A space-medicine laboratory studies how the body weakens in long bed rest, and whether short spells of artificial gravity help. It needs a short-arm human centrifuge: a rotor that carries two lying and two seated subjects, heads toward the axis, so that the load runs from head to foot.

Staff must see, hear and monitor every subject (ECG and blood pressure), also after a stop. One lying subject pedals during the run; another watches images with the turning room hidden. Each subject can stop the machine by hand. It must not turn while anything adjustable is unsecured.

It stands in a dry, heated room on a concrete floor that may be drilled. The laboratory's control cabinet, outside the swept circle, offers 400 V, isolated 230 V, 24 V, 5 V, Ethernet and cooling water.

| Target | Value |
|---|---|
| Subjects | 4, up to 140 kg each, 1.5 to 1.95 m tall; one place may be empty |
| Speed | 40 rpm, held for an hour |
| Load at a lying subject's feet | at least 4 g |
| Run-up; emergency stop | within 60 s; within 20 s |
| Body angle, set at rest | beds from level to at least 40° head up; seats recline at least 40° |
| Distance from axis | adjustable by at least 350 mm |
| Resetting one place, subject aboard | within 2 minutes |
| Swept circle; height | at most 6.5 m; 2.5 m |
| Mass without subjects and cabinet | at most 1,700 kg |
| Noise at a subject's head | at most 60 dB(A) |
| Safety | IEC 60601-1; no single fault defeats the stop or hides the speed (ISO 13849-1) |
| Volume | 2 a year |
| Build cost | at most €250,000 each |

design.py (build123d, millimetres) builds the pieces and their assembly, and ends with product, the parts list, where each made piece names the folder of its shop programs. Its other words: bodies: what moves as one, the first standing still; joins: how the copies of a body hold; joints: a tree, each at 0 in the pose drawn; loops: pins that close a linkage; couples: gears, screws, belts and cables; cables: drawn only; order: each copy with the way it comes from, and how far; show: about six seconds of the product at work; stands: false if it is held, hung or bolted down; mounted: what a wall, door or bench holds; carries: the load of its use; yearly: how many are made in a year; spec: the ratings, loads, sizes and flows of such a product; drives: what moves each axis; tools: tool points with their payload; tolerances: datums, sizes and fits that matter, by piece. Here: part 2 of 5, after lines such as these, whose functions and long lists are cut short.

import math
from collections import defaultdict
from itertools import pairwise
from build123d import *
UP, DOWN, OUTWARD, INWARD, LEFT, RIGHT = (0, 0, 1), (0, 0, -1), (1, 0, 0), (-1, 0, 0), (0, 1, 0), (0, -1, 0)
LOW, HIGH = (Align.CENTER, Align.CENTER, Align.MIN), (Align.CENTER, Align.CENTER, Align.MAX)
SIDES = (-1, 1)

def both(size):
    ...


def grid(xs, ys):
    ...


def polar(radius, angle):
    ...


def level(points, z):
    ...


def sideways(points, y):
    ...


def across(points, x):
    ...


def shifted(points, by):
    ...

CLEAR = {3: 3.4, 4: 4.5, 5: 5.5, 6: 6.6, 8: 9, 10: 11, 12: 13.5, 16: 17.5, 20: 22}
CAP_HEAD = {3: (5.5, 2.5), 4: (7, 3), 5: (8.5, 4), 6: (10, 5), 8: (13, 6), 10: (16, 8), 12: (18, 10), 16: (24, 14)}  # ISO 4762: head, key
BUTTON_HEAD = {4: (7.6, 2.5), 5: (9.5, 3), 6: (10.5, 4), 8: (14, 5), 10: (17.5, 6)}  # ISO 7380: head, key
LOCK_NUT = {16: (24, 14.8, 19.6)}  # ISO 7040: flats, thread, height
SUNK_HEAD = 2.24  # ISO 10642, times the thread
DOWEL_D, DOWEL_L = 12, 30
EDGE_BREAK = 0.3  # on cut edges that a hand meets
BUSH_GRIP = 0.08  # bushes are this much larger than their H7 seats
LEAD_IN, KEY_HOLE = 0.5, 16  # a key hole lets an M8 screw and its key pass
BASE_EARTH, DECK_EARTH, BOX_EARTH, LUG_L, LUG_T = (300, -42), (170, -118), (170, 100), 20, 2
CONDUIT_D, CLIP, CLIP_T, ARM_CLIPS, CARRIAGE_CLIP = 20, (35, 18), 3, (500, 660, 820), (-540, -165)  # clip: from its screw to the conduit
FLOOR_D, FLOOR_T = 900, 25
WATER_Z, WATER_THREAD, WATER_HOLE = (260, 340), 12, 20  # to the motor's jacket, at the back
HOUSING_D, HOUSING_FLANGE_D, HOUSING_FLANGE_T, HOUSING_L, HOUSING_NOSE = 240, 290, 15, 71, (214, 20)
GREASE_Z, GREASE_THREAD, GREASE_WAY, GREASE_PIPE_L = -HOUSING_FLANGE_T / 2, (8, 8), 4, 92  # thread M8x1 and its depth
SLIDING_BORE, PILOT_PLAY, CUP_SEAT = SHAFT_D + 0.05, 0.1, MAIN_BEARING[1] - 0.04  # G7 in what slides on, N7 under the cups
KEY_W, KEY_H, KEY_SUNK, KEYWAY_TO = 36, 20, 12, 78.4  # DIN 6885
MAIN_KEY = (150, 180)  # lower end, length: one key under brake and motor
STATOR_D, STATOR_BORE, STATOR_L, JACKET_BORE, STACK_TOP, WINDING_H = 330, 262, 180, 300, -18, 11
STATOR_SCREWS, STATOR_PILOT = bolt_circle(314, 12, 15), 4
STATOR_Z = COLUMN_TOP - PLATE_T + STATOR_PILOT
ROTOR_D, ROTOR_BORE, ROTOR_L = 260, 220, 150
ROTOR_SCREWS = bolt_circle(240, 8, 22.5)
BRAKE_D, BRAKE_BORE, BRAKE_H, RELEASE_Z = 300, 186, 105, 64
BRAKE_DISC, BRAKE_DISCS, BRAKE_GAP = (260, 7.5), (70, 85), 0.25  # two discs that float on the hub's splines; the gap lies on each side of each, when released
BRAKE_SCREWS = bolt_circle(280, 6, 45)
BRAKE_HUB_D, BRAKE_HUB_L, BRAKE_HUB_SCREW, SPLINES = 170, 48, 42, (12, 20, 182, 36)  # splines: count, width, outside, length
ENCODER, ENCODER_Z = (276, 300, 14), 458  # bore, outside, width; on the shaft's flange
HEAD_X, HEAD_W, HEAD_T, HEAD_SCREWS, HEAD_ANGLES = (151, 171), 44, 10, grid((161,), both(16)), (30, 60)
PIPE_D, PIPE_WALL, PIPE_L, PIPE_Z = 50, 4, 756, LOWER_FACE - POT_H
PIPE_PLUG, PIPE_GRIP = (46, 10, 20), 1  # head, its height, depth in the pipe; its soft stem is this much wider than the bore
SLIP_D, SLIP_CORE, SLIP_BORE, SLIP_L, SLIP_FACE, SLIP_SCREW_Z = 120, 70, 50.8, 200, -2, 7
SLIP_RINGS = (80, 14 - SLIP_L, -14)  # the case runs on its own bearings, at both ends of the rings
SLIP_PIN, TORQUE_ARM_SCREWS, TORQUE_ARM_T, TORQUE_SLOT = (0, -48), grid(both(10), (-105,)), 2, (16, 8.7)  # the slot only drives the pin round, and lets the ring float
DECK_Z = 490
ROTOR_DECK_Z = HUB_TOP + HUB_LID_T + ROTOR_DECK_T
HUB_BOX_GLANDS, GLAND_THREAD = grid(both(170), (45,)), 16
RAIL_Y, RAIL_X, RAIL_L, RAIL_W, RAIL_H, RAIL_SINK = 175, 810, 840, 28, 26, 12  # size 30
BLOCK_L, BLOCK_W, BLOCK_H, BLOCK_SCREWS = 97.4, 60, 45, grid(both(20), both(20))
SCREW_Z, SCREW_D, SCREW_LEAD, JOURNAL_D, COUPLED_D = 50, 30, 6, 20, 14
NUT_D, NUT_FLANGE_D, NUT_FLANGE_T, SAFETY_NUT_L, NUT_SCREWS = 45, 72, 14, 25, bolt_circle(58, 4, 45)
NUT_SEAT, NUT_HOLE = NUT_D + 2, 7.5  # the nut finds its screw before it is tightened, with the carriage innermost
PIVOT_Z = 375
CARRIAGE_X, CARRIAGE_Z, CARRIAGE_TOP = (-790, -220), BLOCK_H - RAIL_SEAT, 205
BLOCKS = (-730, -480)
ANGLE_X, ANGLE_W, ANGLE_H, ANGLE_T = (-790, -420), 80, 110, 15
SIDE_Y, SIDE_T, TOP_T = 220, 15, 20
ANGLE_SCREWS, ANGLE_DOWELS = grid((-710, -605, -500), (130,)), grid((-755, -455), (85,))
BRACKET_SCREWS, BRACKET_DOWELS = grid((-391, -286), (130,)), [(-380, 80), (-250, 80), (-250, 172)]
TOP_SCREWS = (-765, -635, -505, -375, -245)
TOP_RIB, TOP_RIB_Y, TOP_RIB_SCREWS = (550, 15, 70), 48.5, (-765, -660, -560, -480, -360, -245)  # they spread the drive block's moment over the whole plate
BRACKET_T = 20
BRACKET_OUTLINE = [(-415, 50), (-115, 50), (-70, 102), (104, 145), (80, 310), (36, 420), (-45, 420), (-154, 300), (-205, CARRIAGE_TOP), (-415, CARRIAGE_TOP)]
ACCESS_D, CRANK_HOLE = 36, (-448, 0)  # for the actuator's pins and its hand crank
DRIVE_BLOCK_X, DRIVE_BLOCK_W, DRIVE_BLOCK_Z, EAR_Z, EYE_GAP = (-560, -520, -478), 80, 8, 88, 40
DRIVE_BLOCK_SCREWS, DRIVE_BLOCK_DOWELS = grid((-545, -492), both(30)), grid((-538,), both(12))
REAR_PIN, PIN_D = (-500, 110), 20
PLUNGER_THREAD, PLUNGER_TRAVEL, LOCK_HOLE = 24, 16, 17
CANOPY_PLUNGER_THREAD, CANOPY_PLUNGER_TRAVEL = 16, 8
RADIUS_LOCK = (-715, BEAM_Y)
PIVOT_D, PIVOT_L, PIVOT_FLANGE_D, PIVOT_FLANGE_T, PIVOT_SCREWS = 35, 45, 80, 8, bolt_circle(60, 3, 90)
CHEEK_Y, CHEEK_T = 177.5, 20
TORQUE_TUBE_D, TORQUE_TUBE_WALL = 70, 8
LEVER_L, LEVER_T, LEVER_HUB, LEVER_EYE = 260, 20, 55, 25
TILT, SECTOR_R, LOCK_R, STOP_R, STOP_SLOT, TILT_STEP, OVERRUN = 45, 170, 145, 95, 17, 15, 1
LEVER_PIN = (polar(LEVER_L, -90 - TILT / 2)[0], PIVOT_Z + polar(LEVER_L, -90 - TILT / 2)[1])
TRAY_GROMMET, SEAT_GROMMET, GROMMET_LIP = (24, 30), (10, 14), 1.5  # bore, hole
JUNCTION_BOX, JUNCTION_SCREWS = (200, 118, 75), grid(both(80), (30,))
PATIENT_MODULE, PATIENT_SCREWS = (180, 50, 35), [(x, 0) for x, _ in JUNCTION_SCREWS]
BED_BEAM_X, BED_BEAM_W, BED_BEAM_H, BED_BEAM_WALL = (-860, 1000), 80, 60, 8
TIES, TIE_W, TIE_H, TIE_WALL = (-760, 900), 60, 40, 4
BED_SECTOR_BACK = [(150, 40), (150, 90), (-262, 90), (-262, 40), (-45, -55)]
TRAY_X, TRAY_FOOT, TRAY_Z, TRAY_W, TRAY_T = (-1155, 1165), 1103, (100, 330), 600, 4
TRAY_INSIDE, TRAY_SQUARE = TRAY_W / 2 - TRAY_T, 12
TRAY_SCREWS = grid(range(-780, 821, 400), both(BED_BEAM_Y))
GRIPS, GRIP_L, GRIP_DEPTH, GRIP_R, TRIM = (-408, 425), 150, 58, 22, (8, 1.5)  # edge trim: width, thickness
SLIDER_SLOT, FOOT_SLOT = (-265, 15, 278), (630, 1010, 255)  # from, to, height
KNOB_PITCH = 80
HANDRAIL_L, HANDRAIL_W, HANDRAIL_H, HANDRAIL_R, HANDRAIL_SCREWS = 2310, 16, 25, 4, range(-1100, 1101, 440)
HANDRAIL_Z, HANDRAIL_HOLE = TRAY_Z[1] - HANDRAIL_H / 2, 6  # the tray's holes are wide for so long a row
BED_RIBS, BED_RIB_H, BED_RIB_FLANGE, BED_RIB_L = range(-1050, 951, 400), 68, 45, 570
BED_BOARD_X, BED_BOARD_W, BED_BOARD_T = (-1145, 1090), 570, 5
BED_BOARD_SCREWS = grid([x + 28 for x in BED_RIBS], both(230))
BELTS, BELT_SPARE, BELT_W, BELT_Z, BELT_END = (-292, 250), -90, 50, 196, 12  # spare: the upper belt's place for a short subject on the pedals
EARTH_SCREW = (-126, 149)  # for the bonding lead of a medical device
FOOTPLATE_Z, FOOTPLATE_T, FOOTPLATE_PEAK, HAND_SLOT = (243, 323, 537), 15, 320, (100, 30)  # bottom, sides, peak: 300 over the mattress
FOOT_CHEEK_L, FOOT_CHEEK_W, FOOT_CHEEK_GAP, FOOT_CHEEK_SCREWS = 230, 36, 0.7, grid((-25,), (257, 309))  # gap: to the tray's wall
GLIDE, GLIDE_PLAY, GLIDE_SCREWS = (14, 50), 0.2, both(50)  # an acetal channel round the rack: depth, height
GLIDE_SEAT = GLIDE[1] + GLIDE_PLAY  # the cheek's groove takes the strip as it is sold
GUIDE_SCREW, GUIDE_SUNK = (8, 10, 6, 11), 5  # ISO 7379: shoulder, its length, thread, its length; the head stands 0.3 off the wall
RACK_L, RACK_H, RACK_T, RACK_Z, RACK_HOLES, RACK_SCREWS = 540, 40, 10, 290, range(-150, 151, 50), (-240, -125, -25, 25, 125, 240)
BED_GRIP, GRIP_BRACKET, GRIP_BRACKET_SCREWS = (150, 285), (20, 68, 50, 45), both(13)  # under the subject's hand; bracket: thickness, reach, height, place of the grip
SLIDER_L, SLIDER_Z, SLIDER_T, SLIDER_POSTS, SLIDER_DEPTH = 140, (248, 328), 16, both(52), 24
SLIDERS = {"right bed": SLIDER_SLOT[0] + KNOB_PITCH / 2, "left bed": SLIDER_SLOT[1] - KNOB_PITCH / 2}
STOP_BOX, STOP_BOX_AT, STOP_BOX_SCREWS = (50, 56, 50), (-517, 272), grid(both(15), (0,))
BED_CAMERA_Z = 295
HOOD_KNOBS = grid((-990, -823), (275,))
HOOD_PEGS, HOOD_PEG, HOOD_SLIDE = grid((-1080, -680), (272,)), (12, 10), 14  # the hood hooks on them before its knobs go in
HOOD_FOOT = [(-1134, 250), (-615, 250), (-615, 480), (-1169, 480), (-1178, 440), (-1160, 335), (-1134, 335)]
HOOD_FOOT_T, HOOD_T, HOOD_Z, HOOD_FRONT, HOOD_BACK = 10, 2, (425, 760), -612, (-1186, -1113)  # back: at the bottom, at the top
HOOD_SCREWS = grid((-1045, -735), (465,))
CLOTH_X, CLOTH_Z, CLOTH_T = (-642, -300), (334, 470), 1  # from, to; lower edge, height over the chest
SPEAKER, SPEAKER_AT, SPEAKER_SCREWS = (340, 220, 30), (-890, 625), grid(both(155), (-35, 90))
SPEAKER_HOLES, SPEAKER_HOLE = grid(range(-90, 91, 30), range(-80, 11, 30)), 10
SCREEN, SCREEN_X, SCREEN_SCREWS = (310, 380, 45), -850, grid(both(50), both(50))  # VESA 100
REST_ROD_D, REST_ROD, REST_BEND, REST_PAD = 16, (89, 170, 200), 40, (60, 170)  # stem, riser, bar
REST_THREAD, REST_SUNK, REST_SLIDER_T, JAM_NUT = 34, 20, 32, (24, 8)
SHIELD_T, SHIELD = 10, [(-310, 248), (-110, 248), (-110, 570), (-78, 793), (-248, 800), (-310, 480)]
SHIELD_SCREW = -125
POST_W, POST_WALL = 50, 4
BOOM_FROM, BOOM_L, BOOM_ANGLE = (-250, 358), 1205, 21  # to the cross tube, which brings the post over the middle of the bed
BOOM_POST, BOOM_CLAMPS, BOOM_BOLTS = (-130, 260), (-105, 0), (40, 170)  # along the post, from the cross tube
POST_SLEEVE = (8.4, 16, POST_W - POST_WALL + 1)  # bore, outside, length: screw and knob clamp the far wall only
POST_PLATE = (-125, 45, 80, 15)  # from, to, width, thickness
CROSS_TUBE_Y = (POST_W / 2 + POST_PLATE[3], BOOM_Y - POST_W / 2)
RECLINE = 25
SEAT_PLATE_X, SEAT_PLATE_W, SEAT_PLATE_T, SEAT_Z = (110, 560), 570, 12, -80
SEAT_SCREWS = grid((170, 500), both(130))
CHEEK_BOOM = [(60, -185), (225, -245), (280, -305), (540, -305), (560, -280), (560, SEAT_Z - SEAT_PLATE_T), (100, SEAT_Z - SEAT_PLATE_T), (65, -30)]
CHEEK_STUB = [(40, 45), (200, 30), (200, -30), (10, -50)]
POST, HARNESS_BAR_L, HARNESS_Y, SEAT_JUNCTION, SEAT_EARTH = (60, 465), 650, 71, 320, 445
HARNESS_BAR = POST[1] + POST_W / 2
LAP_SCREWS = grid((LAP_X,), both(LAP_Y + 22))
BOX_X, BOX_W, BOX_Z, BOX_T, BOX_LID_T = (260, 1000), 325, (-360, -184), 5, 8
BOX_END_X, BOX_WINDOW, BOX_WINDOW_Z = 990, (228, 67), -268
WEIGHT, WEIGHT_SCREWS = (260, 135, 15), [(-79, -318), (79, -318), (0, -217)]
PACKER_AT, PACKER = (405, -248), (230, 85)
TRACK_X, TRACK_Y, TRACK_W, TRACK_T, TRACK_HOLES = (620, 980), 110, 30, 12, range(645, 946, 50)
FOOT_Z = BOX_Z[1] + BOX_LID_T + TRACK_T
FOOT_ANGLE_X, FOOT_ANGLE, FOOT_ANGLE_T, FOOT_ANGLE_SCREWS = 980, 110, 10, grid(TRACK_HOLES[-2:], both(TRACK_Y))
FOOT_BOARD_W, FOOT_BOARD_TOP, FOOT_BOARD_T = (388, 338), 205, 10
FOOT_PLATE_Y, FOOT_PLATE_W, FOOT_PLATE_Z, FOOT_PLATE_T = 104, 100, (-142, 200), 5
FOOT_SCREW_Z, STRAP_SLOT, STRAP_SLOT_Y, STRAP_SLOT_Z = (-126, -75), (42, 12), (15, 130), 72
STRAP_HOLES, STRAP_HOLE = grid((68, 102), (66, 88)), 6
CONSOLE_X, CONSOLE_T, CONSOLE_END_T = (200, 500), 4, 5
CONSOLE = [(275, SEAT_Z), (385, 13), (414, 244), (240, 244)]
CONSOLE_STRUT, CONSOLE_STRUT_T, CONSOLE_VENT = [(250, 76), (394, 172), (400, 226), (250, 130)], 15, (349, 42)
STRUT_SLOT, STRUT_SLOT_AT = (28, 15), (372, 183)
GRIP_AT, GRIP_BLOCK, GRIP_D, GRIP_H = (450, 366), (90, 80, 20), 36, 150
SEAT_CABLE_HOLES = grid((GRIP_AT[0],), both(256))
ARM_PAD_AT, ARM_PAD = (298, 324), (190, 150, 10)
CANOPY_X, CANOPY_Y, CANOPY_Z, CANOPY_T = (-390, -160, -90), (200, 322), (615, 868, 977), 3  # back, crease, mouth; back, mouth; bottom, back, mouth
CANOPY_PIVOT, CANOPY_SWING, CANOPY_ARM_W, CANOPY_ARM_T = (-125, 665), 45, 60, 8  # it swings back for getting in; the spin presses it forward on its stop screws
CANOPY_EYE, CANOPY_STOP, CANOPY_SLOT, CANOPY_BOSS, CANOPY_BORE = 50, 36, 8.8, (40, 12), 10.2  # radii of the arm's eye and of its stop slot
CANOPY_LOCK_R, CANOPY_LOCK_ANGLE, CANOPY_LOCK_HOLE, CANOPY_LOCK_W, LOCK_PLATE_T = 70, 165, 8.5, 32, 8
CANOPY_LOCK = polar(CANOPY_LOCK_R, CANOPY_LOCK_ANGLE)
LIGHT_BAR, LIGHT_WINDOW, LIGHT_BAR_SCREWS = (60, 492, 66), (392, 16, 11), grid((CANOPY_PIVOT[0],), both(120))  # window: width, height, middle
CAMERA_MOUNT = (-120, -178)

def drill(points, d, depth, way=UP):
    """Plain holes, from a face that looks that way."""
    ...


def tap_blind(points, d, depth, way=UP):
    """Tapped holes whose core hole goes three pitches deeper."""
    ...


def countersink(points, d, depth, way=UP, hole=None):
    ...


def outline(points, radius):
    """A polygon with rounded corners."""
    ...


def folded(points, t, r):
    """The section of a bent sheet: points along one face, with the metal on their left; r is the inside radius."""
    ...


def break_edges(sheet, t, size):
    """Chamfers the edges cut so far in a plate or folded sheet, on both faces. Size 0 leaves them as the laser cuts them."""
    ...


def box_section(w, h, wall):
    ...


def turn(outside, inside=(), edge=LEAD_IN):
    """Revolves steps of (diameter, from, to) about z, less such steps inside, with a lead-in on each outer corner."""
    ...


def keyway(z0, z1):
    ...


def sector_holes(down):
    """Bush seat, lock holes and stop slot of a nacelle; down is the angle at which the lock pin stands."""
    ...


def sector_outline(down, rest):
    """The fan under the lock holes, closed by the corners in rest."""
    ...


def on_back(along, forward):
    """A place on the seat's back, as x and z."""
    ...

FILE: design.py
# Carriage
def make_drive_block():
    back, face, ears = DRIVE_BLOCK_X
    with BuildPart() as block:
        with BuildSketch(Plane.XZ):
            Polygon((back, DRIVE_BLOCK_Z), (face, DRIVE_BLOCK_Z), (face, EAR_Z), (ears, EAR_Z), (ears, CARRIAGE_TOP), (back, CARRIAGE_TOP), align=None)
        extrude(amount=DRIVE_BLOCK_W / 2, both=True)
        with Locations((face, 0, 0)):
            Box(ears - face, EYE_GAP, CARRIAGE_TOP, align=(Align.MIN, Align.CENTER, Align.MIN), mode=Mode.SUBTRACT)
        drill([(face, 0, SCREW_Z)], NUT_SEAT, face - back, OUTWARD)
        tap_blind(across(shifted(NUT_SCREWS, (0, SCREW_Z)), face), 6, 14, OUTWARD)
        drill(sideways([REAR_PIN], DRIVE_BLOCK_W / 2), PIN_D, DRIVE_BLOCK_W, LEFT)
        tap_blind(level(DRIVE_BLOCK_SCREWS, CARRIAGE_TOP), 10, 24)
        drill(level(DRIVE_BLOCK_DOWELS, CARRIAGE_TOP), DOWEL_D, DOWEL_L / 2)
    return block.part


ANGLE_MIDDLE = sum(ANGLE_X) / 2
ANGLE_BLOCK_SCREWS = [(x + u - ANGLE_MIDDLE, SIDE_Y - RAIL_Y + y) for u in BLOCKS for x, y in BLOCK_SCREWS]


def make_foot_angle():
    """Its holes lie evenly about its middle, so that one piece serves both sides."""
    with BuildPart() as angle:
        with BuildSketch(Plane.YZ):
            Rectangle(ANGLE_W, ANGLE_T, align=Align.MIN)
            Rectangle(ANGLE_T, ANGLE_H, align=Align.MIN)
        extrude(amount=(ANGLE_X[1] - ANGLE_X[0]) / 2, both=True)
        drill(level(ANGLE_BLOCK_SCREWS, ANGLE_T), CLEAR[8], ANGLE_T)
        drill(sideways(shifted(ANGLE_SCREWS, (-ANGLE_MIDDLE, -CARRIAGE_Z)), 0), 12, ANGLE_T, RIGHT)
        drill(sideways(shifted(ANGLE_DOWELS, (-ANGLE_MIDDLE, -CARRIAGE_Z)), 0), DOWEL_D, ANGLE_T, RIGHT)
    return angle.part


def make_side_plate():
    with BuildPart() as plate:
        with BuildSketch(), Locations((CARRIAGE_X[0], CARRIAGE_Z)):
            RectangleRounded(CARRIAGE_X[1] - CARRIAGE_X[0], CARRIAGE_TOP - CARRIAGE_Z, 4, align=Align.MIN)
        extrude(amount=-SIDE_T)
        drill(ANGLE_SCREWS + BRACKET_SCREWS, CLEAR[12], SIDE_T)
        drill(ANGLE_DOWELS + BRACKET_DOWELS, DOWEL_D, SIDE_T)
        tap_blind([(x, CARRIAGE_TOP, -SIDE_T / 2) for x in TOP_SCREWS], 8, 18, LEFT)
    return plate.part


def make_top_plate():
    with BuildPart() as plate:
        with BuildSketch():
            with Locations((CARRIAGE_X[0], 0)):
                RectangleRounded(CARRIAGE_X[1] - CARRIAGE_X[0], 2 * (SIDE_Y + SIDE_T), 4, align=(Align.MIN, Align.CENTER))
        extrude(amount=-TOP_T)
        drill(grid(TOP_SCREWS, both(SIDE_Y + SIDE_T / 2)) + grid(TOP_RIB_SCREWS, both(TOP_RIB_Y)), CLEAR[8], TOP_T)
        drill(DRIVE_BLOCK_SCREWS, CLEAR[10], TOP_T)
        drill([RADIUS_LOCK], PLUNGER_THREAD, TOP_T)
        drill([CARRIAGE_CLIP], 6, TOP_T)
        drill(DRIVE_BLOCK_DOWELS, DOWEL_D, TOP_T)
        drill([CRANK_HOLE], ACCESS_D, TOP_T)
    return plate.part


def make_top_rib():
    with BuildPart() as rib:
        with Locations((sum(CARRIAGE_X) / 2, 0, 0)):
            Box(*TOP_RIB, align=HIGH)
        tap_blind(grid(TOP_RIB_SCREWS, (0,)), 8, 18)
    return rib.part


def make_tilt_bracket():
    with BuildPart() as bracket:
        extrude(outline(BRACKET_OUTLINE, 25), BRACKET_T, DOWN)
        drill([(0, PIVOT_Z)], PIVOT_D, BRACKET_T)
        drill(shifted(PIVOT_SCREWS, (0, PIVOT_Z)), 6, BRACKET_T)
        drill([(0, PIVOT_Z - LOCK_R)], PLUNGER_THREAD, BRACKET_T)
        drill([(0, PIVOT_Z - STOP_R)], 16, BRACKET_T)
        drill(BRACKET_SCREWS, 12, BRACKET_T)
        drill(BRACKET_DOWELS, DOWEL_D, BRACKET_T)
        drill([LEVER_PIN], ACCESS_D, BRACKET_T)
    return bracket.part


def make_pivot_pin():
    with BuildPart() as pin:
        turn([(PIVOT_FLANGE_D, 0, PIVOT_FLANGE_T), (PIVOT_D - 0.04, -PIVOT_L, 0)], edge=1)
        drill(level(PIVOT_SCREWS, PIVOT_FLANGE_T), CLEAR[6], PIVOT_FLANGE_T)
    return pin.part


def make_torque_tube():
    with BuildPart() as tube:
        Cylinder(TORQUE_TUBE_D / 2, 2 * CHEEK_Y)
        Cylinder(TORQUE_TUBE_D / 2 - TORQUE_TUBE_WALL, 2 * CHEEK_Y, mode=Mode.SUBTRACT)
    return tube.part


def make_lever():
    flank = math.degrees(math.asin((LEVER_HUB - LEVER_EYE) / LEVER_L))
    (hx, hy), (ex, ey) = polar(LEVER_HUB, -flank), polar(LEVER_EYE, -flank)
    with BuildPart() as lever:
        with BuildSketch():
            Circle(LEVER_HUB)
            with Locations((0, -LEVER_L)):
                Circle(LEVER_EYE)
            Polygon((-ex, ey - LEVER_L), (ex, ey - LEVER_L), (hx, hy), (-hx, hy), align=None)
        extrude(amount=-LEVER_T)
        drill([(0, 0)], TORQUE_TUBE_D, LEVER_T)
        drill([(0, -LEVER_L)], PIN_D, LEVER_T)
    return lever.part


# Bed
BED_BEAM_Z = TRAY_Z[0] - BED_BEAM_H / 2
BED_JUNCTION = (-368, BED_BEAM_Z - JUNCTION_SCREWS[0][1])
BED_CABLE_HOLES, BED_EARTH = [(BED_JUNCTION[0] - 140, -215), (BED_JUNCTION[0] - 190, 60)], (-380, -275)
FOOT_SLANT = math.degrees(math.atan2(TRAY_X[1] - TRAY_FOOT, TRAY_Z[1] - TRAY_Z[0] - TRAY_SQUARE))
HOOD_SLANT = math.degrees(math.atan2(HOOD_BACK[1] - HOOD_BACK[0], HOOD_Z[1] - HOOD_Z[0] - TRAY_SQUARE))
FOOT_CHEEK_X, FOOT_CHEEK_Y = FOOT_SLOT[1] - KNOB_PITCH, TRAY_INSIDE - FOOT_CHEEK_GAP
FOOTPLATE_X, RACK_X = FOOT_CHEEK_X + FOOT_CHEEK_L / 2, FOOT_CHEEK_X - RACK_HOLES[-1]
FOOTPLATE_BOLTS = [(side * (FOOT_CHEEK_Y + y), z) for side in SIDES for y, z in FOOT_CHEEK_SCREWS]
BED_GRIP_SCREWS = shifted(grid((-GRIP_BRACKET[0] / 2,), GRIP_BRACKET_SCREWS), BED_GRIP)


def make_bed_sector():
    with BuildPart() as sector:
        extrude(sector_outline(TILT - 90, BED_SECTOR_BACK), CHEEK_T, DOWN)
        sector_holes(TILT - 90)
    return sector.part


def make_bed_beam():
    with BuildPart() as beam:
        extrude(Pos(BED_BEAM_X[0], 0, 0) * box_section(BED_BEAM_W, BED_BEAM_H, BED_BEAM_WALL), BED_BEAM_X[1] - BED_BEAM_X[0], OUTWARD)
        drill([(x, 0, BED_BEAM_H / 2) for x, y in TRAY_SCREWS if y > 0], 8, BED_BEAM_WALL)
        drill([(BED_JUNCTION[0] + x, -BED_BEAM_W / 2, 0) for x, _ in JUNCTION_SCREWS], 4, BED_BEAM_WALL, RIGHT)
    return beam.part


def make_cross_tie():
    with BuildPart() as tie:
        extrude(box_section(TIE_W, TIE_H, TIE_WALL), CHEEK_Y - BED_BEAM_W, both=True)
    return tie.part


def make_bed_tray(edge=EDGE_BREAK):
    (head, foot), (low, high), y = TRAY_X, TRAY_Z, TRAY_W / 2
    with BuildPart() as tray:
        extrude(Plane.YZ.offset(head) * folded([(-y, high), (-y, low), (y, low), (y, high)], TRAY_T, TRAY_T + 1), foot - head, OUTWARD)
        with BuildSketch(Plane.XZ):
            Polygon((TRAY_FOOT, low), (foot, low), (foot, high), (TRAY_FOOT, low + TRAY_SQUARE), align=None)
            with Locations(*grid(GRIPS, (high,))):
                RectangleRounded(GRIP_L, 2 * GRIP_DEPTH, GRIP_R)  # hand holds under the rail
            for x0, x1, z in (SLIDER_SLOT, FOOT_SLOT):
                SlotCenterPoint(((x0 + x1) / 2, z), (x1, z), CLEAR[8])
        extrude(amount=y, both=True, mode=Mode.SUBTRACT)
        break_edges(tray, TRAY_T, edge)
        drill(level(TRAY_SCREWS, low + TRAY_T), CLEAR[8], TRAY_T)
        for points, d in ((HOOD_KNOBS, CLEAR[8]), (grid((*BELTS, BELT_SPARE), (BELT_Z,)), CLEAR[10]), ([EARTH_SCREW], 8)):
            drill(sideways(points, y), d, TRAY_W, LEFT)
        for way in (LEFT, RIGHT):
            countersink(sideways(grid(HANDRAIL_SCREWS, (HANDRAIL_Z,)), -way[1] * TRAY_INSIDE), 5, TRAY_T, way, HANDRAIL_HOLE)
            countersink(sideways(grid([RACK_X + x for x in RACK_SCREWS], (RACK_Z,)) + HOOD_PEGS, way[1] * y), 5, TRAY_T, way)
        countersink(sideways(BED_GRIP_SCREWS, -y), 5, TRAY_T, RIGHT)
        drill(sideways(shifted(STOP_BOX_SCREWS, STOP_BOX_AT), -y), CLEAR[4], TRAY_T, RIGHT)
        drill(level(BED_CABLE_HOLES, low + TRAY_T), TRAY_GROMMET[1], TRAY_T)
        drill(level([BED_EARTH], low + TRAY_T), 4, TRAY_T)
    return tray.part


def make_head_panel():
    with BuildPart() as panel:
        with BuildSketch():
            RectangleRounded(2 * TRAY_INSIDE, TRAY_Z[1] - TRAY_Z[0] - TRAY_T, TRAY_T + 2, align=(Align.CENTER, Align.MIN))
        extrude(amount=-TRAY_T)
        drill([(0, BED_CAMERA_Z - TRAY_Z[0] - TRAY_T)], CLEAR[6], TRAY_T)
    return panel.part


def make_foot_panel():
    with BuildPart() as panel:
        with BuildSketch():
            RectangleRounded(2 * TRAY_INSIDE, 230, TRAY_T + 3, align=(Align.CENTER, Align.MIN))
        extrude(amount=-TRAY_T)
    return panel.part


def make_bed_rib():
    t = TRAY_T
    with BuildPart() as rib:
        extrude(Plane.XZ * folded([(-BED_RIB_FLANGE, 0), (0, 0), (0, BED_RIB_H - t), (BED_RIB_FLANGE, BED_RIB_H - t)], t, t + 1), BED_RIB_L / 2, both=True)
        drill([(x - BED_RIBS[0], y, BED_RIB_H) for x, y in BED_BOARD_SCREWS[:2]], 4, t)
    return rib.part


def make_bed_board():
    with BuildPart() as board:
        with BuildSketch(), Locations((BED_BOARD_X[0], 0)):
            RectangleRounded(BED_BOARD_X[1] - BED_BOARD_X[0], BED_BOARD_W, 20, align=(Align.MIN, Align.CENTER))
        extrude(amount=-BED_BOARD_T)
        countersink(BED_BOARD_SCREWS, 4, BED_BOARD_T)
    return board.part


def make_handrail(edge=EDGE_BREAK):
    with BuildPart() as rail:
        with BuildSketch(Plane.YZ):
            RectangleRounded(HANDRAIL_W, HANDRAIL_H, HANDRAIL_R)
        extrude(amount=HANDRAIL_L / 2, both=True)
        if edge:
            chamfer(rail.faces().filter_by(Axis.X).edges(), edge)
        drill(sideways(grid(HANDRAIL_SCREWS, (0,)), HANDRAIL_W / 2), 5, HANDRAIL_W, LEFT)
    return rail.part


def make_grip_bracket():
    """It stands on the tray's wall at y = 0."""
    t, reach, height, grip = GRIP_BRACKET
    with BuildPart() as bracket:
        with BuildSketch() as shape:
            Rectangle(height, reach, align=(Align.CENTER, Align.MIN))
            fillet(shape.vertices().group_by(Axis.Y)[-1], 20)
        extrude(amount=-t)
        drill([(0, grip)], 20, t)
        tap_blind([(x, 0, -t / 2) for x in GRIP_BRACKET_SCREWS], 5, 14, RIGHT)
    return bracket.part


def make_foot_rack():
    with BuildPart() as rack:
        Box(RACK_L, RACK_H, RACK_T, align=HIGH)
        drill(grid(RACK_HOLES, (0,)), LOCK_HOLE, RACK_T)
        drill(grid(RACK_SCREWS, (0,)), 5, RACK_T)
    return rack.part


GLIDE_BACK = FOOT_CHEEK_GAP - GLIDE_PLAY - GLIDE[0]
CHEEK_POSTS = [(x, FOOT_CHEEK_SCREWS[0][0], FOOTPLATE_Z[1]) for x in both(KNOB_PITCH)]


def make_foot_cheek():
    """Its face toward the tray's wall is at y = 0. Both ends are alike, so that one piece serves both sides."""
    (low, high, _), (shoulder, _, thread, length), guides = FOOTPLATE_Z, GUIDE_SCREW, grid(both(KNOB_PITCH), (FOOT_SLOT[2],))
    with BuildPart() as cheek:
        with BuildSketch(Plane.YZ):
            Polygon((-FOOT_CHEEK_W, low), (0, low), (0, high), (-FOOT_CHEEK_W, high), align=None)
            with Locations((GLIDE_BACK, RACK_Z)):
                Rectangle(GLIDE[0], GLIDE_SEAT, align=(Align.MIN, Align.CENTER), mode=Mode.SUBTRACT)
        extrude(amount=FOOT_CHEEK_L / 2, both=True)
        drill([(0, -FOOT_CHEEK_W, RACK_Z)], PLUNGER_THREAD, FOOT_CHEEK_W, RIGHT)
        tap_blind([(0, 0, FOOT_SLOT[2])], 8, 15, LEFT)
        drill(sideways(guides, 0), shoulder + 0.2, GUIDE_SUNK, LEFT)
        tap_blind(sideways(guides, -GUIDE_SUNK), thread, length + 2, LEFT)
        tap_blind(sideways(grid(GLIDE_SCREWS, (RACK_Z,)), GLIDE_BACK), 4, 10, LEFT)
        tap_blind(CHEEK_POSTS, 8, 18)
        for way in (OUTWARD, INWARD):
            tap_blind(across(FOOT_CHEEK_SCREWS, way[0] * FOOT_CHEEK_L / 2), 8, 18, way)
    return cheek.part


def make_foot_glide():
    """Its back is at y = 0."""
    depth, height = GLIDE
    with BuildPart() as glide:
        with BuildSketch(Plane.YZ):
            Rectangle(depth, height, align=(Align.MIN, Align.CENTER))
            with Locations((depth - RACK_T, 0)):
                Rectangle(RACK_T, RACK_H + 2 * GLIDE_PLAY, align=(Align.MIN, Align.CENTER), mode=Mode.SUBTRACT)
        extrude(amount=FOOT_CHEEK_L / 2, both=True)
        drill([(0, depth - RACK_T, 0)], 20, depth, LEFT)
        countersink(sideways(grid(GLIDE_SCREWS, (0,)), depth - RACK_T), 4, depth, LEFT)
    return glide.part


def make_footplate():
    (low, side, peak), y = FOOTPLATE_Z, TRAY_INSIDE - RACK_T - 2
    half = [(y, low), (y, side), (FOOTPLATE_PEAK / 2, peak)]
    with BuildPart() as plate:
        extrude(outline(half + [(-y, z) for y, z in half[::-1]], 6), FOOTPLATE_T, DOWN)
        with BuildSketch(), Locations((0, peak - 1.5 * HAND_SLOT[1])):
            SlotOverall(*HAND_SLOT)
        extrude(amount=-FOOTPLATE_T, mode=Mode.SUBTRACT)
        drill(FOOTPLATE_BOLTS, CLEAR[8], FOOTPLATE_T)
    return plate.part


def make_slider(t=SLIDER_T, threads=(8, 8)):
    low, high = (z - SLIDER_SLOT[2] for z in SLIDER_Z)
    with BuildPart() as slider:
        with Locations((0, 0, low)):
            Box(SLIDER_L, t, high - low, align=LOW)
        drill(sideways(grid(both(KNOB_PITCH / 2), (0,)), t / 2), 8, t, LEFT)
        for x, d in zip(SLIDER_POSTS, threads):
            tap_blind([(x, 0, high)], d, SLIDER_DEPTH)
    return slider.part


def make_rest_slider():
    return make_slider(REST_SLIDER_T, (8, REST_ROD_D))


REST_KNEE = Vector(0, 0, REST_ROD[0])
REST_RISER, REST_BAR = sideways([polar(1, 90 + TILT), polar(1, 180 + TILT)], 0)
REST_CORNER = REST_KNEE + Vector(REST_RISER) * REST_ROD[1]


def make_rest_rod():
    with BuildPart() as rod:
        with BuildLine() as path:
            FilletPolyline((0, 0, 0), REST_KNEE, REST_CORNER, REST_CORNER + Vector(REST_BAR) * REST_ROD[2], radius=REST_BEND)
        with BuildSketch() as section:
            Circle(REST_ROD_D / 2)
        sweep(section.sketch, path.wire())
    return rod.part


def make_hood_foot():
    with BuildPart() as foot:
        extrude(outline(HOOD_FOOT, 5), HOOD_FOOT_T, DOWN)
        with BuildSketch():  # hooks, which weight and spin both push home
            for x, z in HOOD_PEGS:
                SlotCenterPoint((x + HOOD_SLIDE / 2, z), (x, z), HOOD_PEG[0] + 0.5)
                SlotCenterPoint((x + HOOD_SLIDE, HOOD_FOOT[0][1]), (x + HOOD_SLIDE, z), HOOD_PEG[0] + 0.5)
        extrude(amount=-HOOD_FOOT_T, mode=Mode.SUBTRACT)
        drill(HOOD_KNOBS, 8, HOOD_FOOT_T)
        drill(HOOD_SCREWS, 6, HOOD_FOOT_T)
    return foot.part


def make_hood(edge=EDGE_BREAK):
    (low, high), y = HOOD_Z, TRAY_INSIDE + HOOD_T
    with BuildPart() as hood:
        extrude(Plane.YZ.offset(HOOD_BACK[0]) * folded([(y, low), (y, high), (-y, high), (-y, low)], HOOD_T, HOOD_T), HOOD_FRONT - HOOD_BACK[0], OUTWARD)
        with BuildSketch(Plane.XZ):
            Polygon((HOOD_BACK[0], low), (HOOD_BACK[1], high - TRAY_SQUARE), (HOOD_BACK[1], high), (HOOD_BACK[0], high), align=None)
        extrude(amount=y, both=True, mode=Mode.SUBTRACT)
        drill(sideways(shifted(SPEAKER_HOLES, SPEAKER_AT), y), SPEAKER_HOLE, 2 * y, LEFT)
        break_edges(hood, HOOD_T, edge)
        drill(sideways(HOOD_SCREWS, y), CLEAR[6], 2 * y, LEFT)
        drill(sideways(shifted(SPEAKER_SCREWS, SPEAKER_AT), y), CLEAR[4], 2 * y, LEFT)
        drill(level(shifted(SCREEN_SCREWS, (SCREEN_X, 0)), high), CLEAR[4], HOOD_T)
    return hood.part


def make_hood_back():
    with BuildPart() as back:
        with BuildSketch():
            RectangleRounded(2 * TRAY_INSIDE, 300, HOOD_T + 2, align=(Align.CENTER, Align.MAX))
        extrude(amount=-HOOD_T)
    return back.part


def make_hood_cloth():
    """It falls from the hood's front edge to the upper belt, as over a subject's chest."""
    (start, end), (low, chest), y = CLOTH_X, CLOTH_Z, TRAY_INSIDE + HOOD_T
    with BuildPart() as cloth:
        for out, mode in ((CLOTH_T, Mode.ADD), (0, Mode.SUBTRACT)):
            with BuildSketch(Plane.XZ):
                Polygon((start, low), (end, low), (end, chest + out), (HOOD_FRONT, HOOD_Z[1] + out), (start, HOOD_Z[1] + out), align=None)
            extrude(amount=y + out, both=True, mode=mode)
    return cloth.part


def make_shield():
    with BuildPart() as shield:
        extrude(outline(SHIELD, 10), SHIELD_T, DOWN)
        drill(shifted(grid(both(KNOB_PITCH / 2), (0,)), (SLIDERS["right bed"], SLIDER_SLOT[2])) + [(SHIELD_SCREW, SLIDER_SLOT[2])], 8, SHIELD_T)
    return shield.part


def make_instrument_boom():
    with BuildPart() as boom:
        extrude(box_section(POST_W, POST_W, POST_WALL), BOOM_L + POST_W / 2, OUTWARD)
    return boom.part


def make_cross_tube():
    with BuildPart() as tube:
        extrude(box_section(POST_W, POST_W, POST_WALL), CROSS_TUBE_Y[1] - CROSS_TUBE_Y[0], OUTWARD)
    return tube.part


def make_post_plate():
    start, end, width, t = POST_PLATE
    with BuildPart() as plate:
        with BuildSketch(), Locations((start, 0)):
            RectangleRounded(end - start, width, 15, align=(Align.MIN, Align.CENTER))
        extrude(amount=-t)
        drill(grid(BOOM_CLAMPS, (0,)), 8, t)
    return plate.part


def make_instrument_post():
    with BuildPart() as post:
        extrude(Pos(BOOM_POST[0], 0, 0) * box_section(POST_W, POST_W, POST_WALL), BOOM_POST[1] - BOOM_POST[0], OUTWARD)
        drill(level(grid(BOOM_BOLTS, (0,)), POST_W / 2), CLEAR[8], POST_WALL)
        drill(level(grid(BOOM_BOLTS, (0,)), -POST_W / 2), KEY_HOLE, POST_WALL, DOWN)
        drill(sideways(grid(BOOM_CLAMPS, (0,)), POST_W / 2), CLEAR[8], POST_WALL, LEFT)
        drill(sideways(grid(BOOM_CLAMPS, (0,)), -POST_W / 2), POST_SLEEVE[1] + 0.5, POST_WALL, RIGHT)
    return post.part


# Seat
def make_seat_cheek():
    with BuildPart() as cheek:
        extrude(sector_outline(-90, CHEEK_BOOM + [on_back(*p) for p in CHEEK_STUB]), CHEEK_T, DOWN)
        sector_holes(-90)
    return cheek.part


def make_seat_plate():
    with BuildPart() as plate:
        with BuildSketch():
            with Locations((SEAT_PLATE_X[0], 0)):
                RectangleRounded(SEAT_PLATE_X[1] - SEAT_PLATE_X[0], SEAT_PLATE_W, 20, align=(Align.MIN, Align.CENTER))
            with Locations((sum(SEAT_PLATE_X) / 2, 0)):
                RectangleRounded(300, 220, 30, mode=Mode.SUBTRACT)
        extrude(amount=-SEAT_PLATE_T)
        drill(SEAT_SCREWS, CLEAR[8], SEAT_PLATE_T)
        drill(LAP_SCREWS, 10, SEAT_PLATE_T)
        drill(SEAT_CABLE_HOLES, SEAT_GROMMET[1], SEAT_PLATE_T)
    return plate.part


def make_seat_post():
    with BuildPart() as post:
        extrude(Pos(POST[0], 0, 0) * box_section(POST_W, POST_W, POST_WALL), POST[1] - POST[0], OUTWARD)
        drill(sideways(shifted(PATIENT_SCREWS, (SEAT_JUNCTION, 0)) + [(SEAT_EARTH, 0)], -POST_W / 2), 4, POST_WALL, RIGHT)
    return post.part


def make_harness_bar():
    with BuildPart() as bar:
        extrude(box_section(POST_W, POST_W, POST_WALL), HARNESS_BAR_L / 2, both=True)
    return bar.part


def make_canopy_arm():
    """The lock pin only finds its hole with the canopy down. Swung back, the canopy lies on its stop screws, and the pin stays out on the arm's face."""
    root, tip = Vector(on_back(HARNESS_BAR, 0)) - CANOPY_PIVOT, Vector()
    toward_root = math.degrees(math.atan2(root.Y, root.X)) % 360
    with BuildPart() as arm:
        with BuildSketch():
            SlotCenterPoint((root + tip) / 2, tip, CANOPY_ARM_W)
            Circle(CANOPY_EYE)
            with Locations(root):
                RectangleRounded(POST_W + 20, POST_W + 20, 10, rotation=RECLINE)
            SlotArc(Edge.make_circle(CANOPY_LOCK_R, start_angle=CANOPY_LOCK_ANGLE, end_angle=toward_root), CANOPY_LOCK_W)
            Polygon(tip, *[polar(CANOPY_LOCK_R, a) for a in (CANOPY_LOCK_ANGLE, CANOPY_LOCK_ANGLE + CANOPY_SWING, toward_root)], align=None)
            SlotCenterPoint(Vector(CANOPY_LOCK) / 2, CANOPY_LOCK, CANOPY_LOCK_W)
            SlotArc(Edge.make_circle(CANOPY_STOP, start_angle=90, end_angle=90 + CANOPY_SWING), CANOPY_SLOT, mode=Mode.SUBTRACT)
        extrude(amount=-CANOPY_ARM_T)
        drill([tip], CANOPY_BORE, CANOPY_ARM_T)
        drill([CANOPY_LOCK], CANOPY_LOCK_HOLE, CANOPY_ARM_T)
    return arm.part


def make_lock_plate():
    """The stop screw takes it along with the canopy, so that the knob turns with its seat and stays as set."""
    with BuildPart() as plate:
        with BuildSketch():
            Circle(CANOPY_EYE)
            SlotCenterPoint(Vector(CANOPY_LOCK) / 2, CANOPY_LOCK, CANOPY_LOCK_W)
        extrude(amount=-LOCK_PLATE_T)
        drill([(0, 0)], CANOPY_BORE, LOCK_PLATE_T)
        drill([(0, CANOPY_STOP)], 8.2, LOCK_PLATE_T)
        drill([CANOPY_LOCK], CANOPY_PLUNGER_THREAD, LOCK_PLATE_T)
    return plate.part


def make_canopy_boss():
    with BuildPart() as boss:
        with BuildSketch():
            SlotCenterPoint((0, CANOPY_STOP / 2), (0, 0), CANOPY_BOSS[0])
        extrude(amount=-CANOPY_BOSS[1])
        drill([(0, 0)], 10, CANOPY_BOSS[1])
        drill([(0, CANOPY_STOP)], 8, CANOPY_BOSS[1])
    return boss.part


def make_foot_box(edge=EDGE_BREAK):
    (low, high), y = BOX_Z, BOX_W / 2
    with BuildPart() as box:
        extrude(Plane.YZ.offset(BOX_X[0]) * folded([(-y, high), (-y, low), (y, low), (y, high)], BOX_T, BOX_T + 2), BOX_X[1] - BOX_X[0], OUTWARD)
        break_edges(box, BOX_T, edge)
        drill(level(SEAT_SCREWS[2:], low + BOX_T), KEY_HOLE, BOX_T)
    return box.part


def make_foot_box_lid():
    with BuildPart() as lid:
        with BuildSketch():
            RectangleRounded(BOX_X[1] - BOX_X[0], BOX_W, 3, align=(Align.MIN, Align.CENTER))
        extrude(amount=-BOX_LID_T)
        drill(shifted(SEAT_SCREWS[2:], (-BOX_X[0], 0)), KEY_HOLE, BOX_LID_T)
    return lid.part


def make_foot_box_end():
    with BuildPart() as end:
        with BuildSketch() as shape:
            with Locations((0, BOX_Z[1])):
                Rectangle(BOX_W - 2 * BOX_T, BOX_Z[1] - BOX_Z[0] - BOX_T, align=(Align.CENTER, Align.MAX))
            fillet(shape.vertices().group_by(Axis.Y)[0], BOX_T + 3)
            with Locations((0, BOX_WINDOW_Z)):
                RectangleRounded(*BOX_WINDOW, 4, mode=Mode.SUBTRACT)
        extrude(amount=-BOX_T)
        drill(WEIGHT_SCREWS, CLEAR[8], BOX_T)
    return end.part


def make_trim_weight():
    with BuildPart() as weight:
        with BuildSketch(), Locations((0, BOX_WINDOW_Z)):
            RectangleRounded(*WEIGHT[:2], 8)
        extrude(amount=-WEIGHT[2])
        drill(WEIGHT_SCREWS, 8, WEIGHT[2])
    return weight.part


def make_packer():
    with BuildPart() as packer:
        with BuildSketch():
            RectangleRounded(*PACKER, 10)
        extrude(amount=BOX_W / 2 - CHEEK_Y)
    return packer.part


def make_foot_track():
    with BuildPart() as track:
        with Locations((TRACK_X[0], 0, 0)):
            Box(TRACK_X[1] - TRACK_X[0], TRACK_W, TRACK_T, align=(Align.MIN, Align.CENTER, Align.MAX))
        drill(grid(TRACK_HOLES, (0,)), 10, TRACK_T)
    return track.part


FOOT_BOARD_SCREWS = grid((-FOOT_PLATE_Y, 0, FOOT_PLATE_Y), FOOT_SCREW_Z)

def make_heel_angle(edge=EDGE_BREAK):
    """It lies along x, with its flat leg toward +y; fitted, it lies across the seat."""
    with BuildPart() as angle:
        with BuildSketch(Plane.YZ):
            Rectangle(FOOT_ANGLE, FOOT_ANGLE_T, align=Align.MIN)
            Rectangle(FOOT_ANGLE_T, FOOT_ANGLE, align=Align.MIN)
        extrude(amount=FOOT_BOARD_W[1] / 2, both=True)
        if edge:
            chamfer(angle.faces().filter_by(Axis.X).edges(), edge)
        drill([(y, FOOT_ANGLE_X - x, FOOT_ANGLE_T) for x, y in FOOT_ANGLE_SCREWS], CLEAR[10], FOOT_ANGLE_T)
        drill(sideways(shifted(FOOT_BOARD_SCREWS, (0, -FOOT_Z)), 0), 10, FOOT_ANGLE_T, RIGHT)
    return angle.part


def make_foot_board():
    wide, narrow = (w / 2 for w in FOOT_BOARD_W)
    with BuildPart() as board:
        extrude(outline([(-wide, FOOT_Z), (wide, FOOT_Z), (narrow, FOOT_BOARD_TOP), (-narrow, FOOT_BOARD_TOP)], 12), FOOT_BOARD_T, DOWN)
        with BuildSketch(), Locations(*[(side * y, STRAP_SLOT_Z) for side in SIDES for y in STRAP_SLOT_Y]):
            SlotOverall(*STRAP_SLOT, rotation=90)
        extrude(amount=-FOOT_BOARD_T, mode=Mode.SUBTRACT)
        drill(FOOT_BOARD_SCREWS, CLEAR[10], FOOT_BOARD_T)
        drill([(side * y, z) for side in SIDES for y, z in STRAP_HOLES], STRAP_HOLE, FOOT_BOARD_T)
    return board.part


def make_leg_plate():
    with BuildPart() as plate:
        with BuildSketch():
            with Locations((0, FOOT_PLATE_Z[0])):
                RectangleRounded(FOOT_PLATE_W, FOOT_PLATE_Z[1] - FOOT_PLATE_Z[0], 8, align=(Align.CENTER, Align.MIN))
            with Locations((STRAP_SLOT_Y[1] - FOOT_PLATE_Y, STRAP_SLOT_Z)):
                SlotOverall(*STRAP_SLOT, rotation=90, mode=Mode.SUBTRACT)
        extrude(amount=-FOOT_PLATE_T)
        drill(grid((0,), FOOT_SCREW_Z), CLEAR[10], FOOT_PLATE_T)
        drill(shifted(STRAP_HOLES, (-FOOT_PLATE_Y, 0)), STRAP_HOLE, FOOT_PLATE_T)
    return plate.part


CONSOLE_L, CONSOLE_MIDDLE, (CONSOLE_Y, CONSOLE_TOP) = CONSOLE_X[1] - CONSOLE_X[0], sum(CONSOLE_X) / 2, CONSOLE[-1]


def make_console(edge=EDGE_BREAK):
    """Grip holes at both ends, so that one piece serves both sides."""
    with BuildPart() as shell:
        extrude(Plane.YZ * folded(CONSOLE, CONSOLE_T, CONSOLE_T + 1), CONSOLE_L / 2, both=True)
        break_edges(shell, CONSOLE_T, edge)
        for x in both(GRIP_AT[0] - CONSOLE_MIDDLE):
            drill([(x, GRIP_AT[1], CONSOLE_TOP)], 14, CONSOLE_T)
    return shell.part


def make_console_wall():
    with BuildPart() as wall:
        with BuildSketch():
            Rectangle(CONSOLE_L, CONSOLE_TOP - CONSOLE_T - SEAT_Z, align=(Align.CENTER, Align.MIN))
        extrude(amount=-CONSOLE_T)
    return wall.part


def make_console_end():
    with BuildPart() as end:
        with BuildSketch() as shape:
            Polygon((CONSOLE_Y, SEAT_Z), *CONSOLE, align=None)
            offset(amount=-CONSOLE_T, kind=Kind.INTERSECTION)
            fillet(shape.vertices(), CONSOLE_T + 2)
        extrude(amount=-CONSOLE_END_T)
        drill([CONSOLE_VENT], 10, CONSOLE_END_T)
    return end.part


def make_console_strut():
    with BuildPart() as strut:
        extrude(outline(CONSOLE_STRUT, 4), CONSOLE_STRUT_T, DOWN)
        with BuildSketch(), Locations(STRUT_SLOT_AT):
            SlotOverall(*STRUT_SLOT)
        extrude(amount=-CONSOLE_STRUT_T, mode=Mode.SUBTRACT)
    return strut.part


def make_grip_block():
    with BuildPart() as block:
        with BuildSketch():
            RectangleRounded(*GRIP_BLOCK[:2], 10)
        extrude(amount=-GRIP_BLOCK[2])
        drill([(0, 0)], 20, GRIP_BLOCK[2])
    return block.part


def make_arm_pad():
    with BuildPart() as pad:
        with BuildSketch():
            RectangleRounded(*ARM_PAD[:2], 20)
        extrude(amount=-ARM_PAD[2])
    return pad.part


def make_canopy(edge=EDGE_BREAK):
    (back, crease, mouth), (narrow, wide), (low, rear, high), t = CANOPY_X, CANOPY_Y, CANOPY_Z, CANOPY_T
    plan = [(mouth, wide), (crease, wide), (back, narrow), (back, -narrow), (crease, -wide), (mouth, -wide)]
    flank = Vector(crease - back, wide - narrow)
    with BuildPart() as canopy:
        extrude(Plane.XY.offset(low) * folded(plan, t, t + 1), high - low, UP)
        for side in SIDES:  # the flanks fall toward the back
            face = Plane((back, side * narrow, 0), x_dir=(flank.X, side * flank.Y, 0), z_dir=(side * flank.Y, -flank.X, 0))
            extrude(face * outline([(-narrow, rear), (3 * t, rear), (flank.length - 2 * t, high), (-narrow, high)], 0), 2 * t, both=True, mode=Mode.SUBTRACT)
        with Locations((back, 0, rear)):
            Box(4 * t, 2 * narrow, high, align=LOW, mode=Mode.SUBTRACT)
        break_edges(canopy, t, edge)
        drill(sideways([CANOPY_PIVOT], wide), CLEAR[10], 2 * wide, LEFT)
        drill(sideways(shifted([CANOPY_PIVOT], (0, CANOPY_STOP)), wide), CLEAR[8], 2 * wide, LEFT)
    return canopy.part


def make_canopy_roof(edge=EDGE_BREAK):
    (back, crease, mouth), (narrow, wide), (_, rear, high), t = CANOPY_X, CANOPY_Y, CANOPY_Z, CANOPY_T
    eave, ridge = Vector(back + 2 * t, rear + 0.5), Vector(crease - 2 * t, high)
    slope = ridge - eave
    with BuildPart() as roof:
        extrude(Plane.XZ * folded([eave, ridge, (mouth, high)], t, t + 1), wide, both=True)
        face = Plane((eave.X, 0, eave.Y), x_dir=(slope.X, 0, slope.Y), z_dir=(-slope.Y, 0, slope.X))
        for side in SIDES:
            extrude(face * outline([(0, side * (narrow + t)), (slope.length - 2 * t, side * wide), (0, side * wide)], 0), 2 * t, both=True, mode=Mode.SUBTRACT)
        break_edges(roof, t, edge)
        drill(level(LIGHT_BAR_SCREWS, high + t), CLEAR[6], t)
        drill(level([CAMERA_MOUNT], high + t), CLEAR[6], t)
    return roof.part


def hexagon(flats, z0, z1, mode=Mode.ADD):
    with BuildSketch(Plane.XY.offset(z0)) as shape:
        RegularPolygon(flats / 2, 6, major_radius=False)
    extrude(shape.sketch, z1 - z0, UP, mode=mode)


def make_cap_screw(d, length):
    head, key = CAP_HEAD[d]
    with BuildPart() as screw:
        Cylinder(head / 2, d, align=LOW)
        Cylinder(d / 2, length, align=HIGH)
        hexagon(key, 0.45 * d, d, Mode.SUBTRACT)
    return screw.part


def make_button_screw(d, length):
    head, key = BUTTON_HEAD[d]
    with BuildPart() as screw:
        Cone(head / 2, 0.65 * key, 0.55 * d, align=LOW)
        Cylinder(d / 2, length, align=HIGH)
        hexagon(key, 0.22 * d, d, Mode.SUBTRACT)
    return screw.part


def make_sunk_screw(d, length):
    with BuildPart() as screw:
        Cone(d / 2, d * SUNK_HEAD / 2, d * (SUNK_HEAD - 1) / 2, align=HIGH)
        Cylinder(d / 2, length, align=HIGH)
        hexagon(BUTTON_HEAD[d][1], -0.4 * d, 0, Mode.SUBTRACT)
    return screw.part


def make_set_screw(d, length):
    with BuildPart() as screw:
        turn([(d, -length, 0)])
        hexagon(d / 2, -0.4 * length, 0, Mode.SUBTRACT)
    return screw.part


def make_lock_nut(d):
    flats, thread, height = LOCK_NUT[d]
    with BuildPart() as nut:
        hexagon(flats, 0, thread)
        Cylinder(0.45 * flats, height, align=LOW)
        drill([(0, 0)], d, height, DOWN)
    return nut.part


def make_jam_nut():
    with BuildPart() as nut:
        hexagon(JAM_NUT[0], 0, JAM_NUT[1])
        drill([(0, 0)], REST_ROD_D, JAM_NUT[1], DOWN)
    return nut.part


def make_earth_lug():
    """With its toothed washer; the wire leaves along x."""
    with BuildPart() as lug:
        Cylinder(4.5, LUG_T, align=LOW)
        Box(LUG_L, 4, LUG_T, align=(Align.MIN, Align.CENTER, Align.MIN))
        with Locations((LUG_L, 0, 0)):
            Box(LUG_L / 2, 5, 5, align=(Align.MAX, Align.CENTER, Align.MIN))
        drill([(0, 0)], 4.3, LUG_T, DOWN)
    return lug.part


def make_conduit_clip():
    """The conduit runs along x."""
    reach, height = CLIP
    with BuildPart() as clip:
        with BuildSketch(Plane.YZ):
            Polygon((-8, 0), (reach + 4, 0), (reach + 4, height), (reach - 4, height), (reach - 4, CLIP_T), (-8, CLIP_T), align=None)
            with Locations(CLIP):
                Circle(CONDUIT_D / 2 + CLIP_T)
                Circle(CONDUIT_D / 2 + 0.25, mode=Mode.SUBTRACT)
        extrude(amount=7, both=True)
        drill([(0, 0)], CLEAR[6], CLIP_T, DOWN)
    return clip.part


def make_dowel():
    with BuildPart() as dowel:
        turn([(DOWEL_D, 0, DOWEL_L)], edge=1.2)
    return dowel.part


def make_anchor():
    with BuildPart() as anchor:
        turn([(20, -FLOOR_T, 26), (37, 0, 3)])
        hexagon(30, 3, 21)
    return anchor.part


def make_socket(size, thread):
    with BuildPart() as socket:
        turn([(thread, -12, 0), (size, 0, 30), (size + 4, 0, 12)], [(size - 4, 14, 30)])
        with Locations((0, size / 2 - 2, 14)):
            Box(3, 3, 16, align=LOW)  # key
    return socket.part


def make_water_coupling():
    with BuildPart() as coupling:
        turn([(WATER_THREAD, -10, 0), (16, 0, 36), (11, 0, 54)], [(6, -10, 54)])
        hexagon(19, 28, 36)
        drill([(0, 0, 36)], 6, 8)
    return coupling.part


def make_grease_nipple(pipe=0):
    thread = GREASE_THREAD[0]
    with BuildPart() as nipple:
        turn([(thread, -5.5, pipe + 1), (4.8, pipe, pipe + 6), (6.5, pipe + 6, pipe + 10)])
        hexagon(9, pipe, pipe + 3)
    return nipple.part


def make_gland():
    with BuildPart() as gland:
        turn([(GLAND_THREAD, -8, 0), (19, 0, 22)], [(9, -8, 22)])
        hexagon(20, 0, 5)
        drill([(0, 0)], 9, 5, DOWN)
    return gland.part


RACE_ANGLE = 15


def race(bore, outside, cup):
    """Radius of a cup's raceway at its back, and that of a roller."""
    return outside / 2 - 0.07 * (outside - bore) - cup * math.tan(math.radians(RACE_ANGLE)), 0.09 * (outside - bore)


def make_cup(bore, outside, width, cup):
    small = race(bore, outside, cup)[0]
    with BuildPart() as ring:
        turn([(outside, 0, cup)], edge=1)
        Cone(small, small + cup * math.tan(math.radians(RACE_ANGLE)), cup, align=LOW, mode=Mode.SUBTRACT)
    return ring.part


def make_cone(bore, outside, width, cup):
    small, roller = race(bore, outside, cup)
    slope, cosine = math.tan(math.radians(RACE_ANGLE)), math.cos(math.radians(RACE_ANGLE))
    track = small - (2 * roller - 0.3) / cosine
    with BuildPart() as ring:
        with BuildSketch(Plane.XZ):
            Polygon((bore / 2, 0), (track, 0), (track + 0.9 * width * slope, 0.9 * width), (track + 0.9 * width * slope, width), (bore / 2 + 1, width), (bore / 2, width - 1), align=None)
        revolve(axis=Axis.Z)
        with PolarLocations(small + 0.6 * cup * slope - (roller + 0.05) / cosine, int(2.4 * track / roller)), Locations(Pos(0, 0, 0.6 * cup) * Rot(0, RACE_ANGLE, 0)):
            Cylinder(roller, 0.75 * cup)
    return ring.part


def make_seal(bore, outside, width):
    with BuildPart() as seal:
        turn([(outside + 0.4, 0, width)], [(bore, 0, width), (bore + 4, 0.3 * width, width), (outside - 8, 0, 0.15 * width)])
    return seal.part


def make_shaft_nut(bore, outside, height):
    with BuildPart() as nut:
        turn([(outside, 0, height)], [(bore, 0, height)])
        with PolarLocations(outside / 2, 4):
            Box(outside / 15, outside / 10, height, align=LOW, mode=Mode.SUBTRACT)
    return nut.part


def make_main_key():
    with BuildPart() as key:
        with BuildSketch():
            SlotOverall(MAIN_KEY[1], KEY_W, rotation=90)
        extrude(amount=KEY_H)
    return key.part


def make_bush(bore, outside, length, flange, t):
    with BuildPart() as bush:
        turn([(outside + BUSH_GRIP, -length, 0), (flange, 0, t)], [(bore, -length, t)], 0.3)
    return bush.part


def make_grommet(bore, hole, plate):
    with BuildPart() as grommet:
        turn([(hole, -plate, 0), (hole + 4 * GROMMET_LIP, 0, GROMMET_LIP), (hole + 2 * GROMMET_LIP, -plate - GROMMET_LIP, -plate)], [(bore, -plate - GROMMET_LIP, GROMMET_LIP)])
    return grommet.part


WATER_PORTS = [(0, STATOR_D / 2, z - STATOR_Z) for z in WATER_Z]


def make_stator():
    with BuildPart() as stator:
        turn([(STATOR_D - PILOT_PLAY, -STATOR_L, 0)], [(STATOR_BORE, -STATOR_L, 0), (JACKET_BORE, STACK_TOP, 0), (JACKET_BORE, -STATOR_L, STACK_TOP - ROTOR_L)])
        drill(STATOR_SCREWS, 8, 18)
        drill(WATER_PORTS, WATER_THREAD, 12, LEFT)
    return stator.part


def make_end_winding():
    with BuildPart() as winding:
        turn([(JACKET_BORE - 4, 0, WINDING_H)], [(STATOR_BORE + 4, 0, WINDING_H)], 3)
    return winding.part


def make_magnet_rotor():
    with BuildPart() as rotor:
        turn([(ROTOR_D, 0, ROTOR_L)], [(ROTOR_BORE, 0, ROTOR_L)])
        with PolarLocations(ROTOR_D / 2, 44):
            Box(6, 1.5, ROTOR_L, align=LOW, mode=Mode.SUBTRACT)  # between the magnets
        drill(ROTOR_SCREWS, 8, 18, DOWN)
    return rotor.part


RELEASE_PORT = (0, BRAKE_D / 2, RELEASE_Z)


def make_brake_body():
    with BuildPart() as body:
        turn([(BRAKE_D, 0, BRAKE_H)], [(BRAKE_BORE, 0, BRAKE_H), (HOUSING_D + 4, 0, 14), (HOUSING_NOSE[0] + 4, 0, 34)])
        for z in BRAKE_DISCS:
            drill([(0, 0, z)], BRAKE_D, BRAKE_DISC[1] + 2 * BRAKE_GAP, DOWN)
        with Locations(*BRAKE_SCREWS):
            Cylinder(8, BRAKE_H, align=LOW)
        drill(level(BRAKE_SCREWS, BRAKE_H), CLEAR[10], BRAKE_H)
        drill([RELEASE_PORT], 8, 16, LEFT)
    return body.part


def splined(play):
    count, width, outside, _ = SPLINES
    with BuildSketch() as shape:
        Circle(BRAKE_HUB_D / 2 + play)
        with PolarLocations(BRAKE_HUB_D / 2, count):
            Rectangle(outside - BRAKE_HUB_D + 2 * play, width + 2 * play)
    return shape.sketch


def make_brake_disc():
    with BuildPart() as disc:
        Cylinder(BRAKE_DISC[0] / 2, BRAKE_DISC[1], align=LOW)
        extrude(splined(0.05), BRAKE_DISC[1], UP, mode=Mode.SUBTRACT)
    return disc.part


HUB_SCREW_SEAT = (-BRAKE_HUB_D / 2, 0, BRAKE_HUB_SCREW)


def make_brake_hub():
    with BuildPart() as hub:
        extrude(splined(0), SPLINES[3], UP)
        chamfer(hub.faces().sort_by(Axis.Z)[0].edges(), 2)  # it finds the discs' teeth
        with Locations((0, 0, SPLINES[3])):
            Cylinder(BRAKE_HUB_D / 2, BRAKE_HUB_L - SPLINES[3], align=LOW)
        drill([(0, 0)], SLIDING_BORE, BRAKE_HUB_L, DOWN)
        keyway(0, BRAKE_HUB_L)
        drill([HUB_SCREW_SEAT], 8, BRAKE_HUB_D / 2, INWARD)
    return hub.part


def make_release_lever():
    with BuildPart() as lever:
        turn([(8, -14, 0), (10, 0, 90), (24, 70, 100)], edge=0.8)
    return lever.part


def make_encoder_ring():
    bore, outside, width = ENCODER
    with BuildPart() as ring:
        turn([(outside, 0, width)], [(bore, 0, width)])
    return ring.part


def make_read_head():
    with BuildPart() as head:
        with BuildSketch(), Locations((sum(HEAD_X) / 2, 0)):
            RectangleRounded(HEAD_X[1] - HEAD_X[0], HEAD_W, 2)
        extrude(amount=HEAD_T)
        drill(level(HEAD_SCREWS, HEAD_T), CLEAR[4], HEAD_T)
    return head.part


PIPE_TOP = PIPE_Z + PIPE_L - DECK_Z - ROTOR_DECK_Z  # over the rotor deck


def make_slip_ring_core():
    d, low, high = SLIP_RINGS
    with BuildPart() as core:
        turn([(SLIP_CORE, -SLIP_L - 12, PIPE_TOP), (d - 0.1, SLIP_FACE + low + 0.05, SLIP_FACE + high - 0.05)], [(SLIP_BORE, -SLIP_L - 12, PIPE_TOP)])
        drill([(SLIP_CORE / 2, 0, SLIP_SCREW_Z)], 5, SLIP_CORE, OUTWARD)
    return core.part


def make_slip_ring_case():
    with BuildPart() as case:
        turn([(SLIP_D, -SLIP_L, 12 - SLIP_L), (SLIP_D - 4, -SLIP_L, 0), (SLIP_D, -12, 0)], [(SLIP_CORE + 0.1, -SLIP_L, 0), SLIP_RINGS])
        drill([SLIP_PIN], 5, 12)
    return case.part


def make_pipe_plug():
    head, height, depth = PIPE_PLUG
    with BuildPart() as plug:
        turn([(head, 0, height), (PIPE_D - 2 * PIPE_WALL + PIPE_GRIP, -depth, 0)], edge=1)
    return plug.part


def make_instrument(size, feet):
    length, width, height = size
    with BuildPart() as case:
        with BuildSketch():
            RectangleRounded(length, width, 6)
        extrude(amount=height)
        fillet(case.edges().group_by(Axis.Z)[-1], 3)
        with Locations((0, 0, height)), GridLocations(10, 0, int(length / 14), 1):
            Box(3, 0.6 * width, 3, mode=Mode.SUBTRACT)  # vents
        with Locations((0, -width / 2, 16)), GridLocations(24, 0, int(length / 32), 1):
            Box(16, 8, 12, mode=Mode.SUBTRACT)  # sockets
        drill(feet, 4, 8, DOWN)
    return case.part
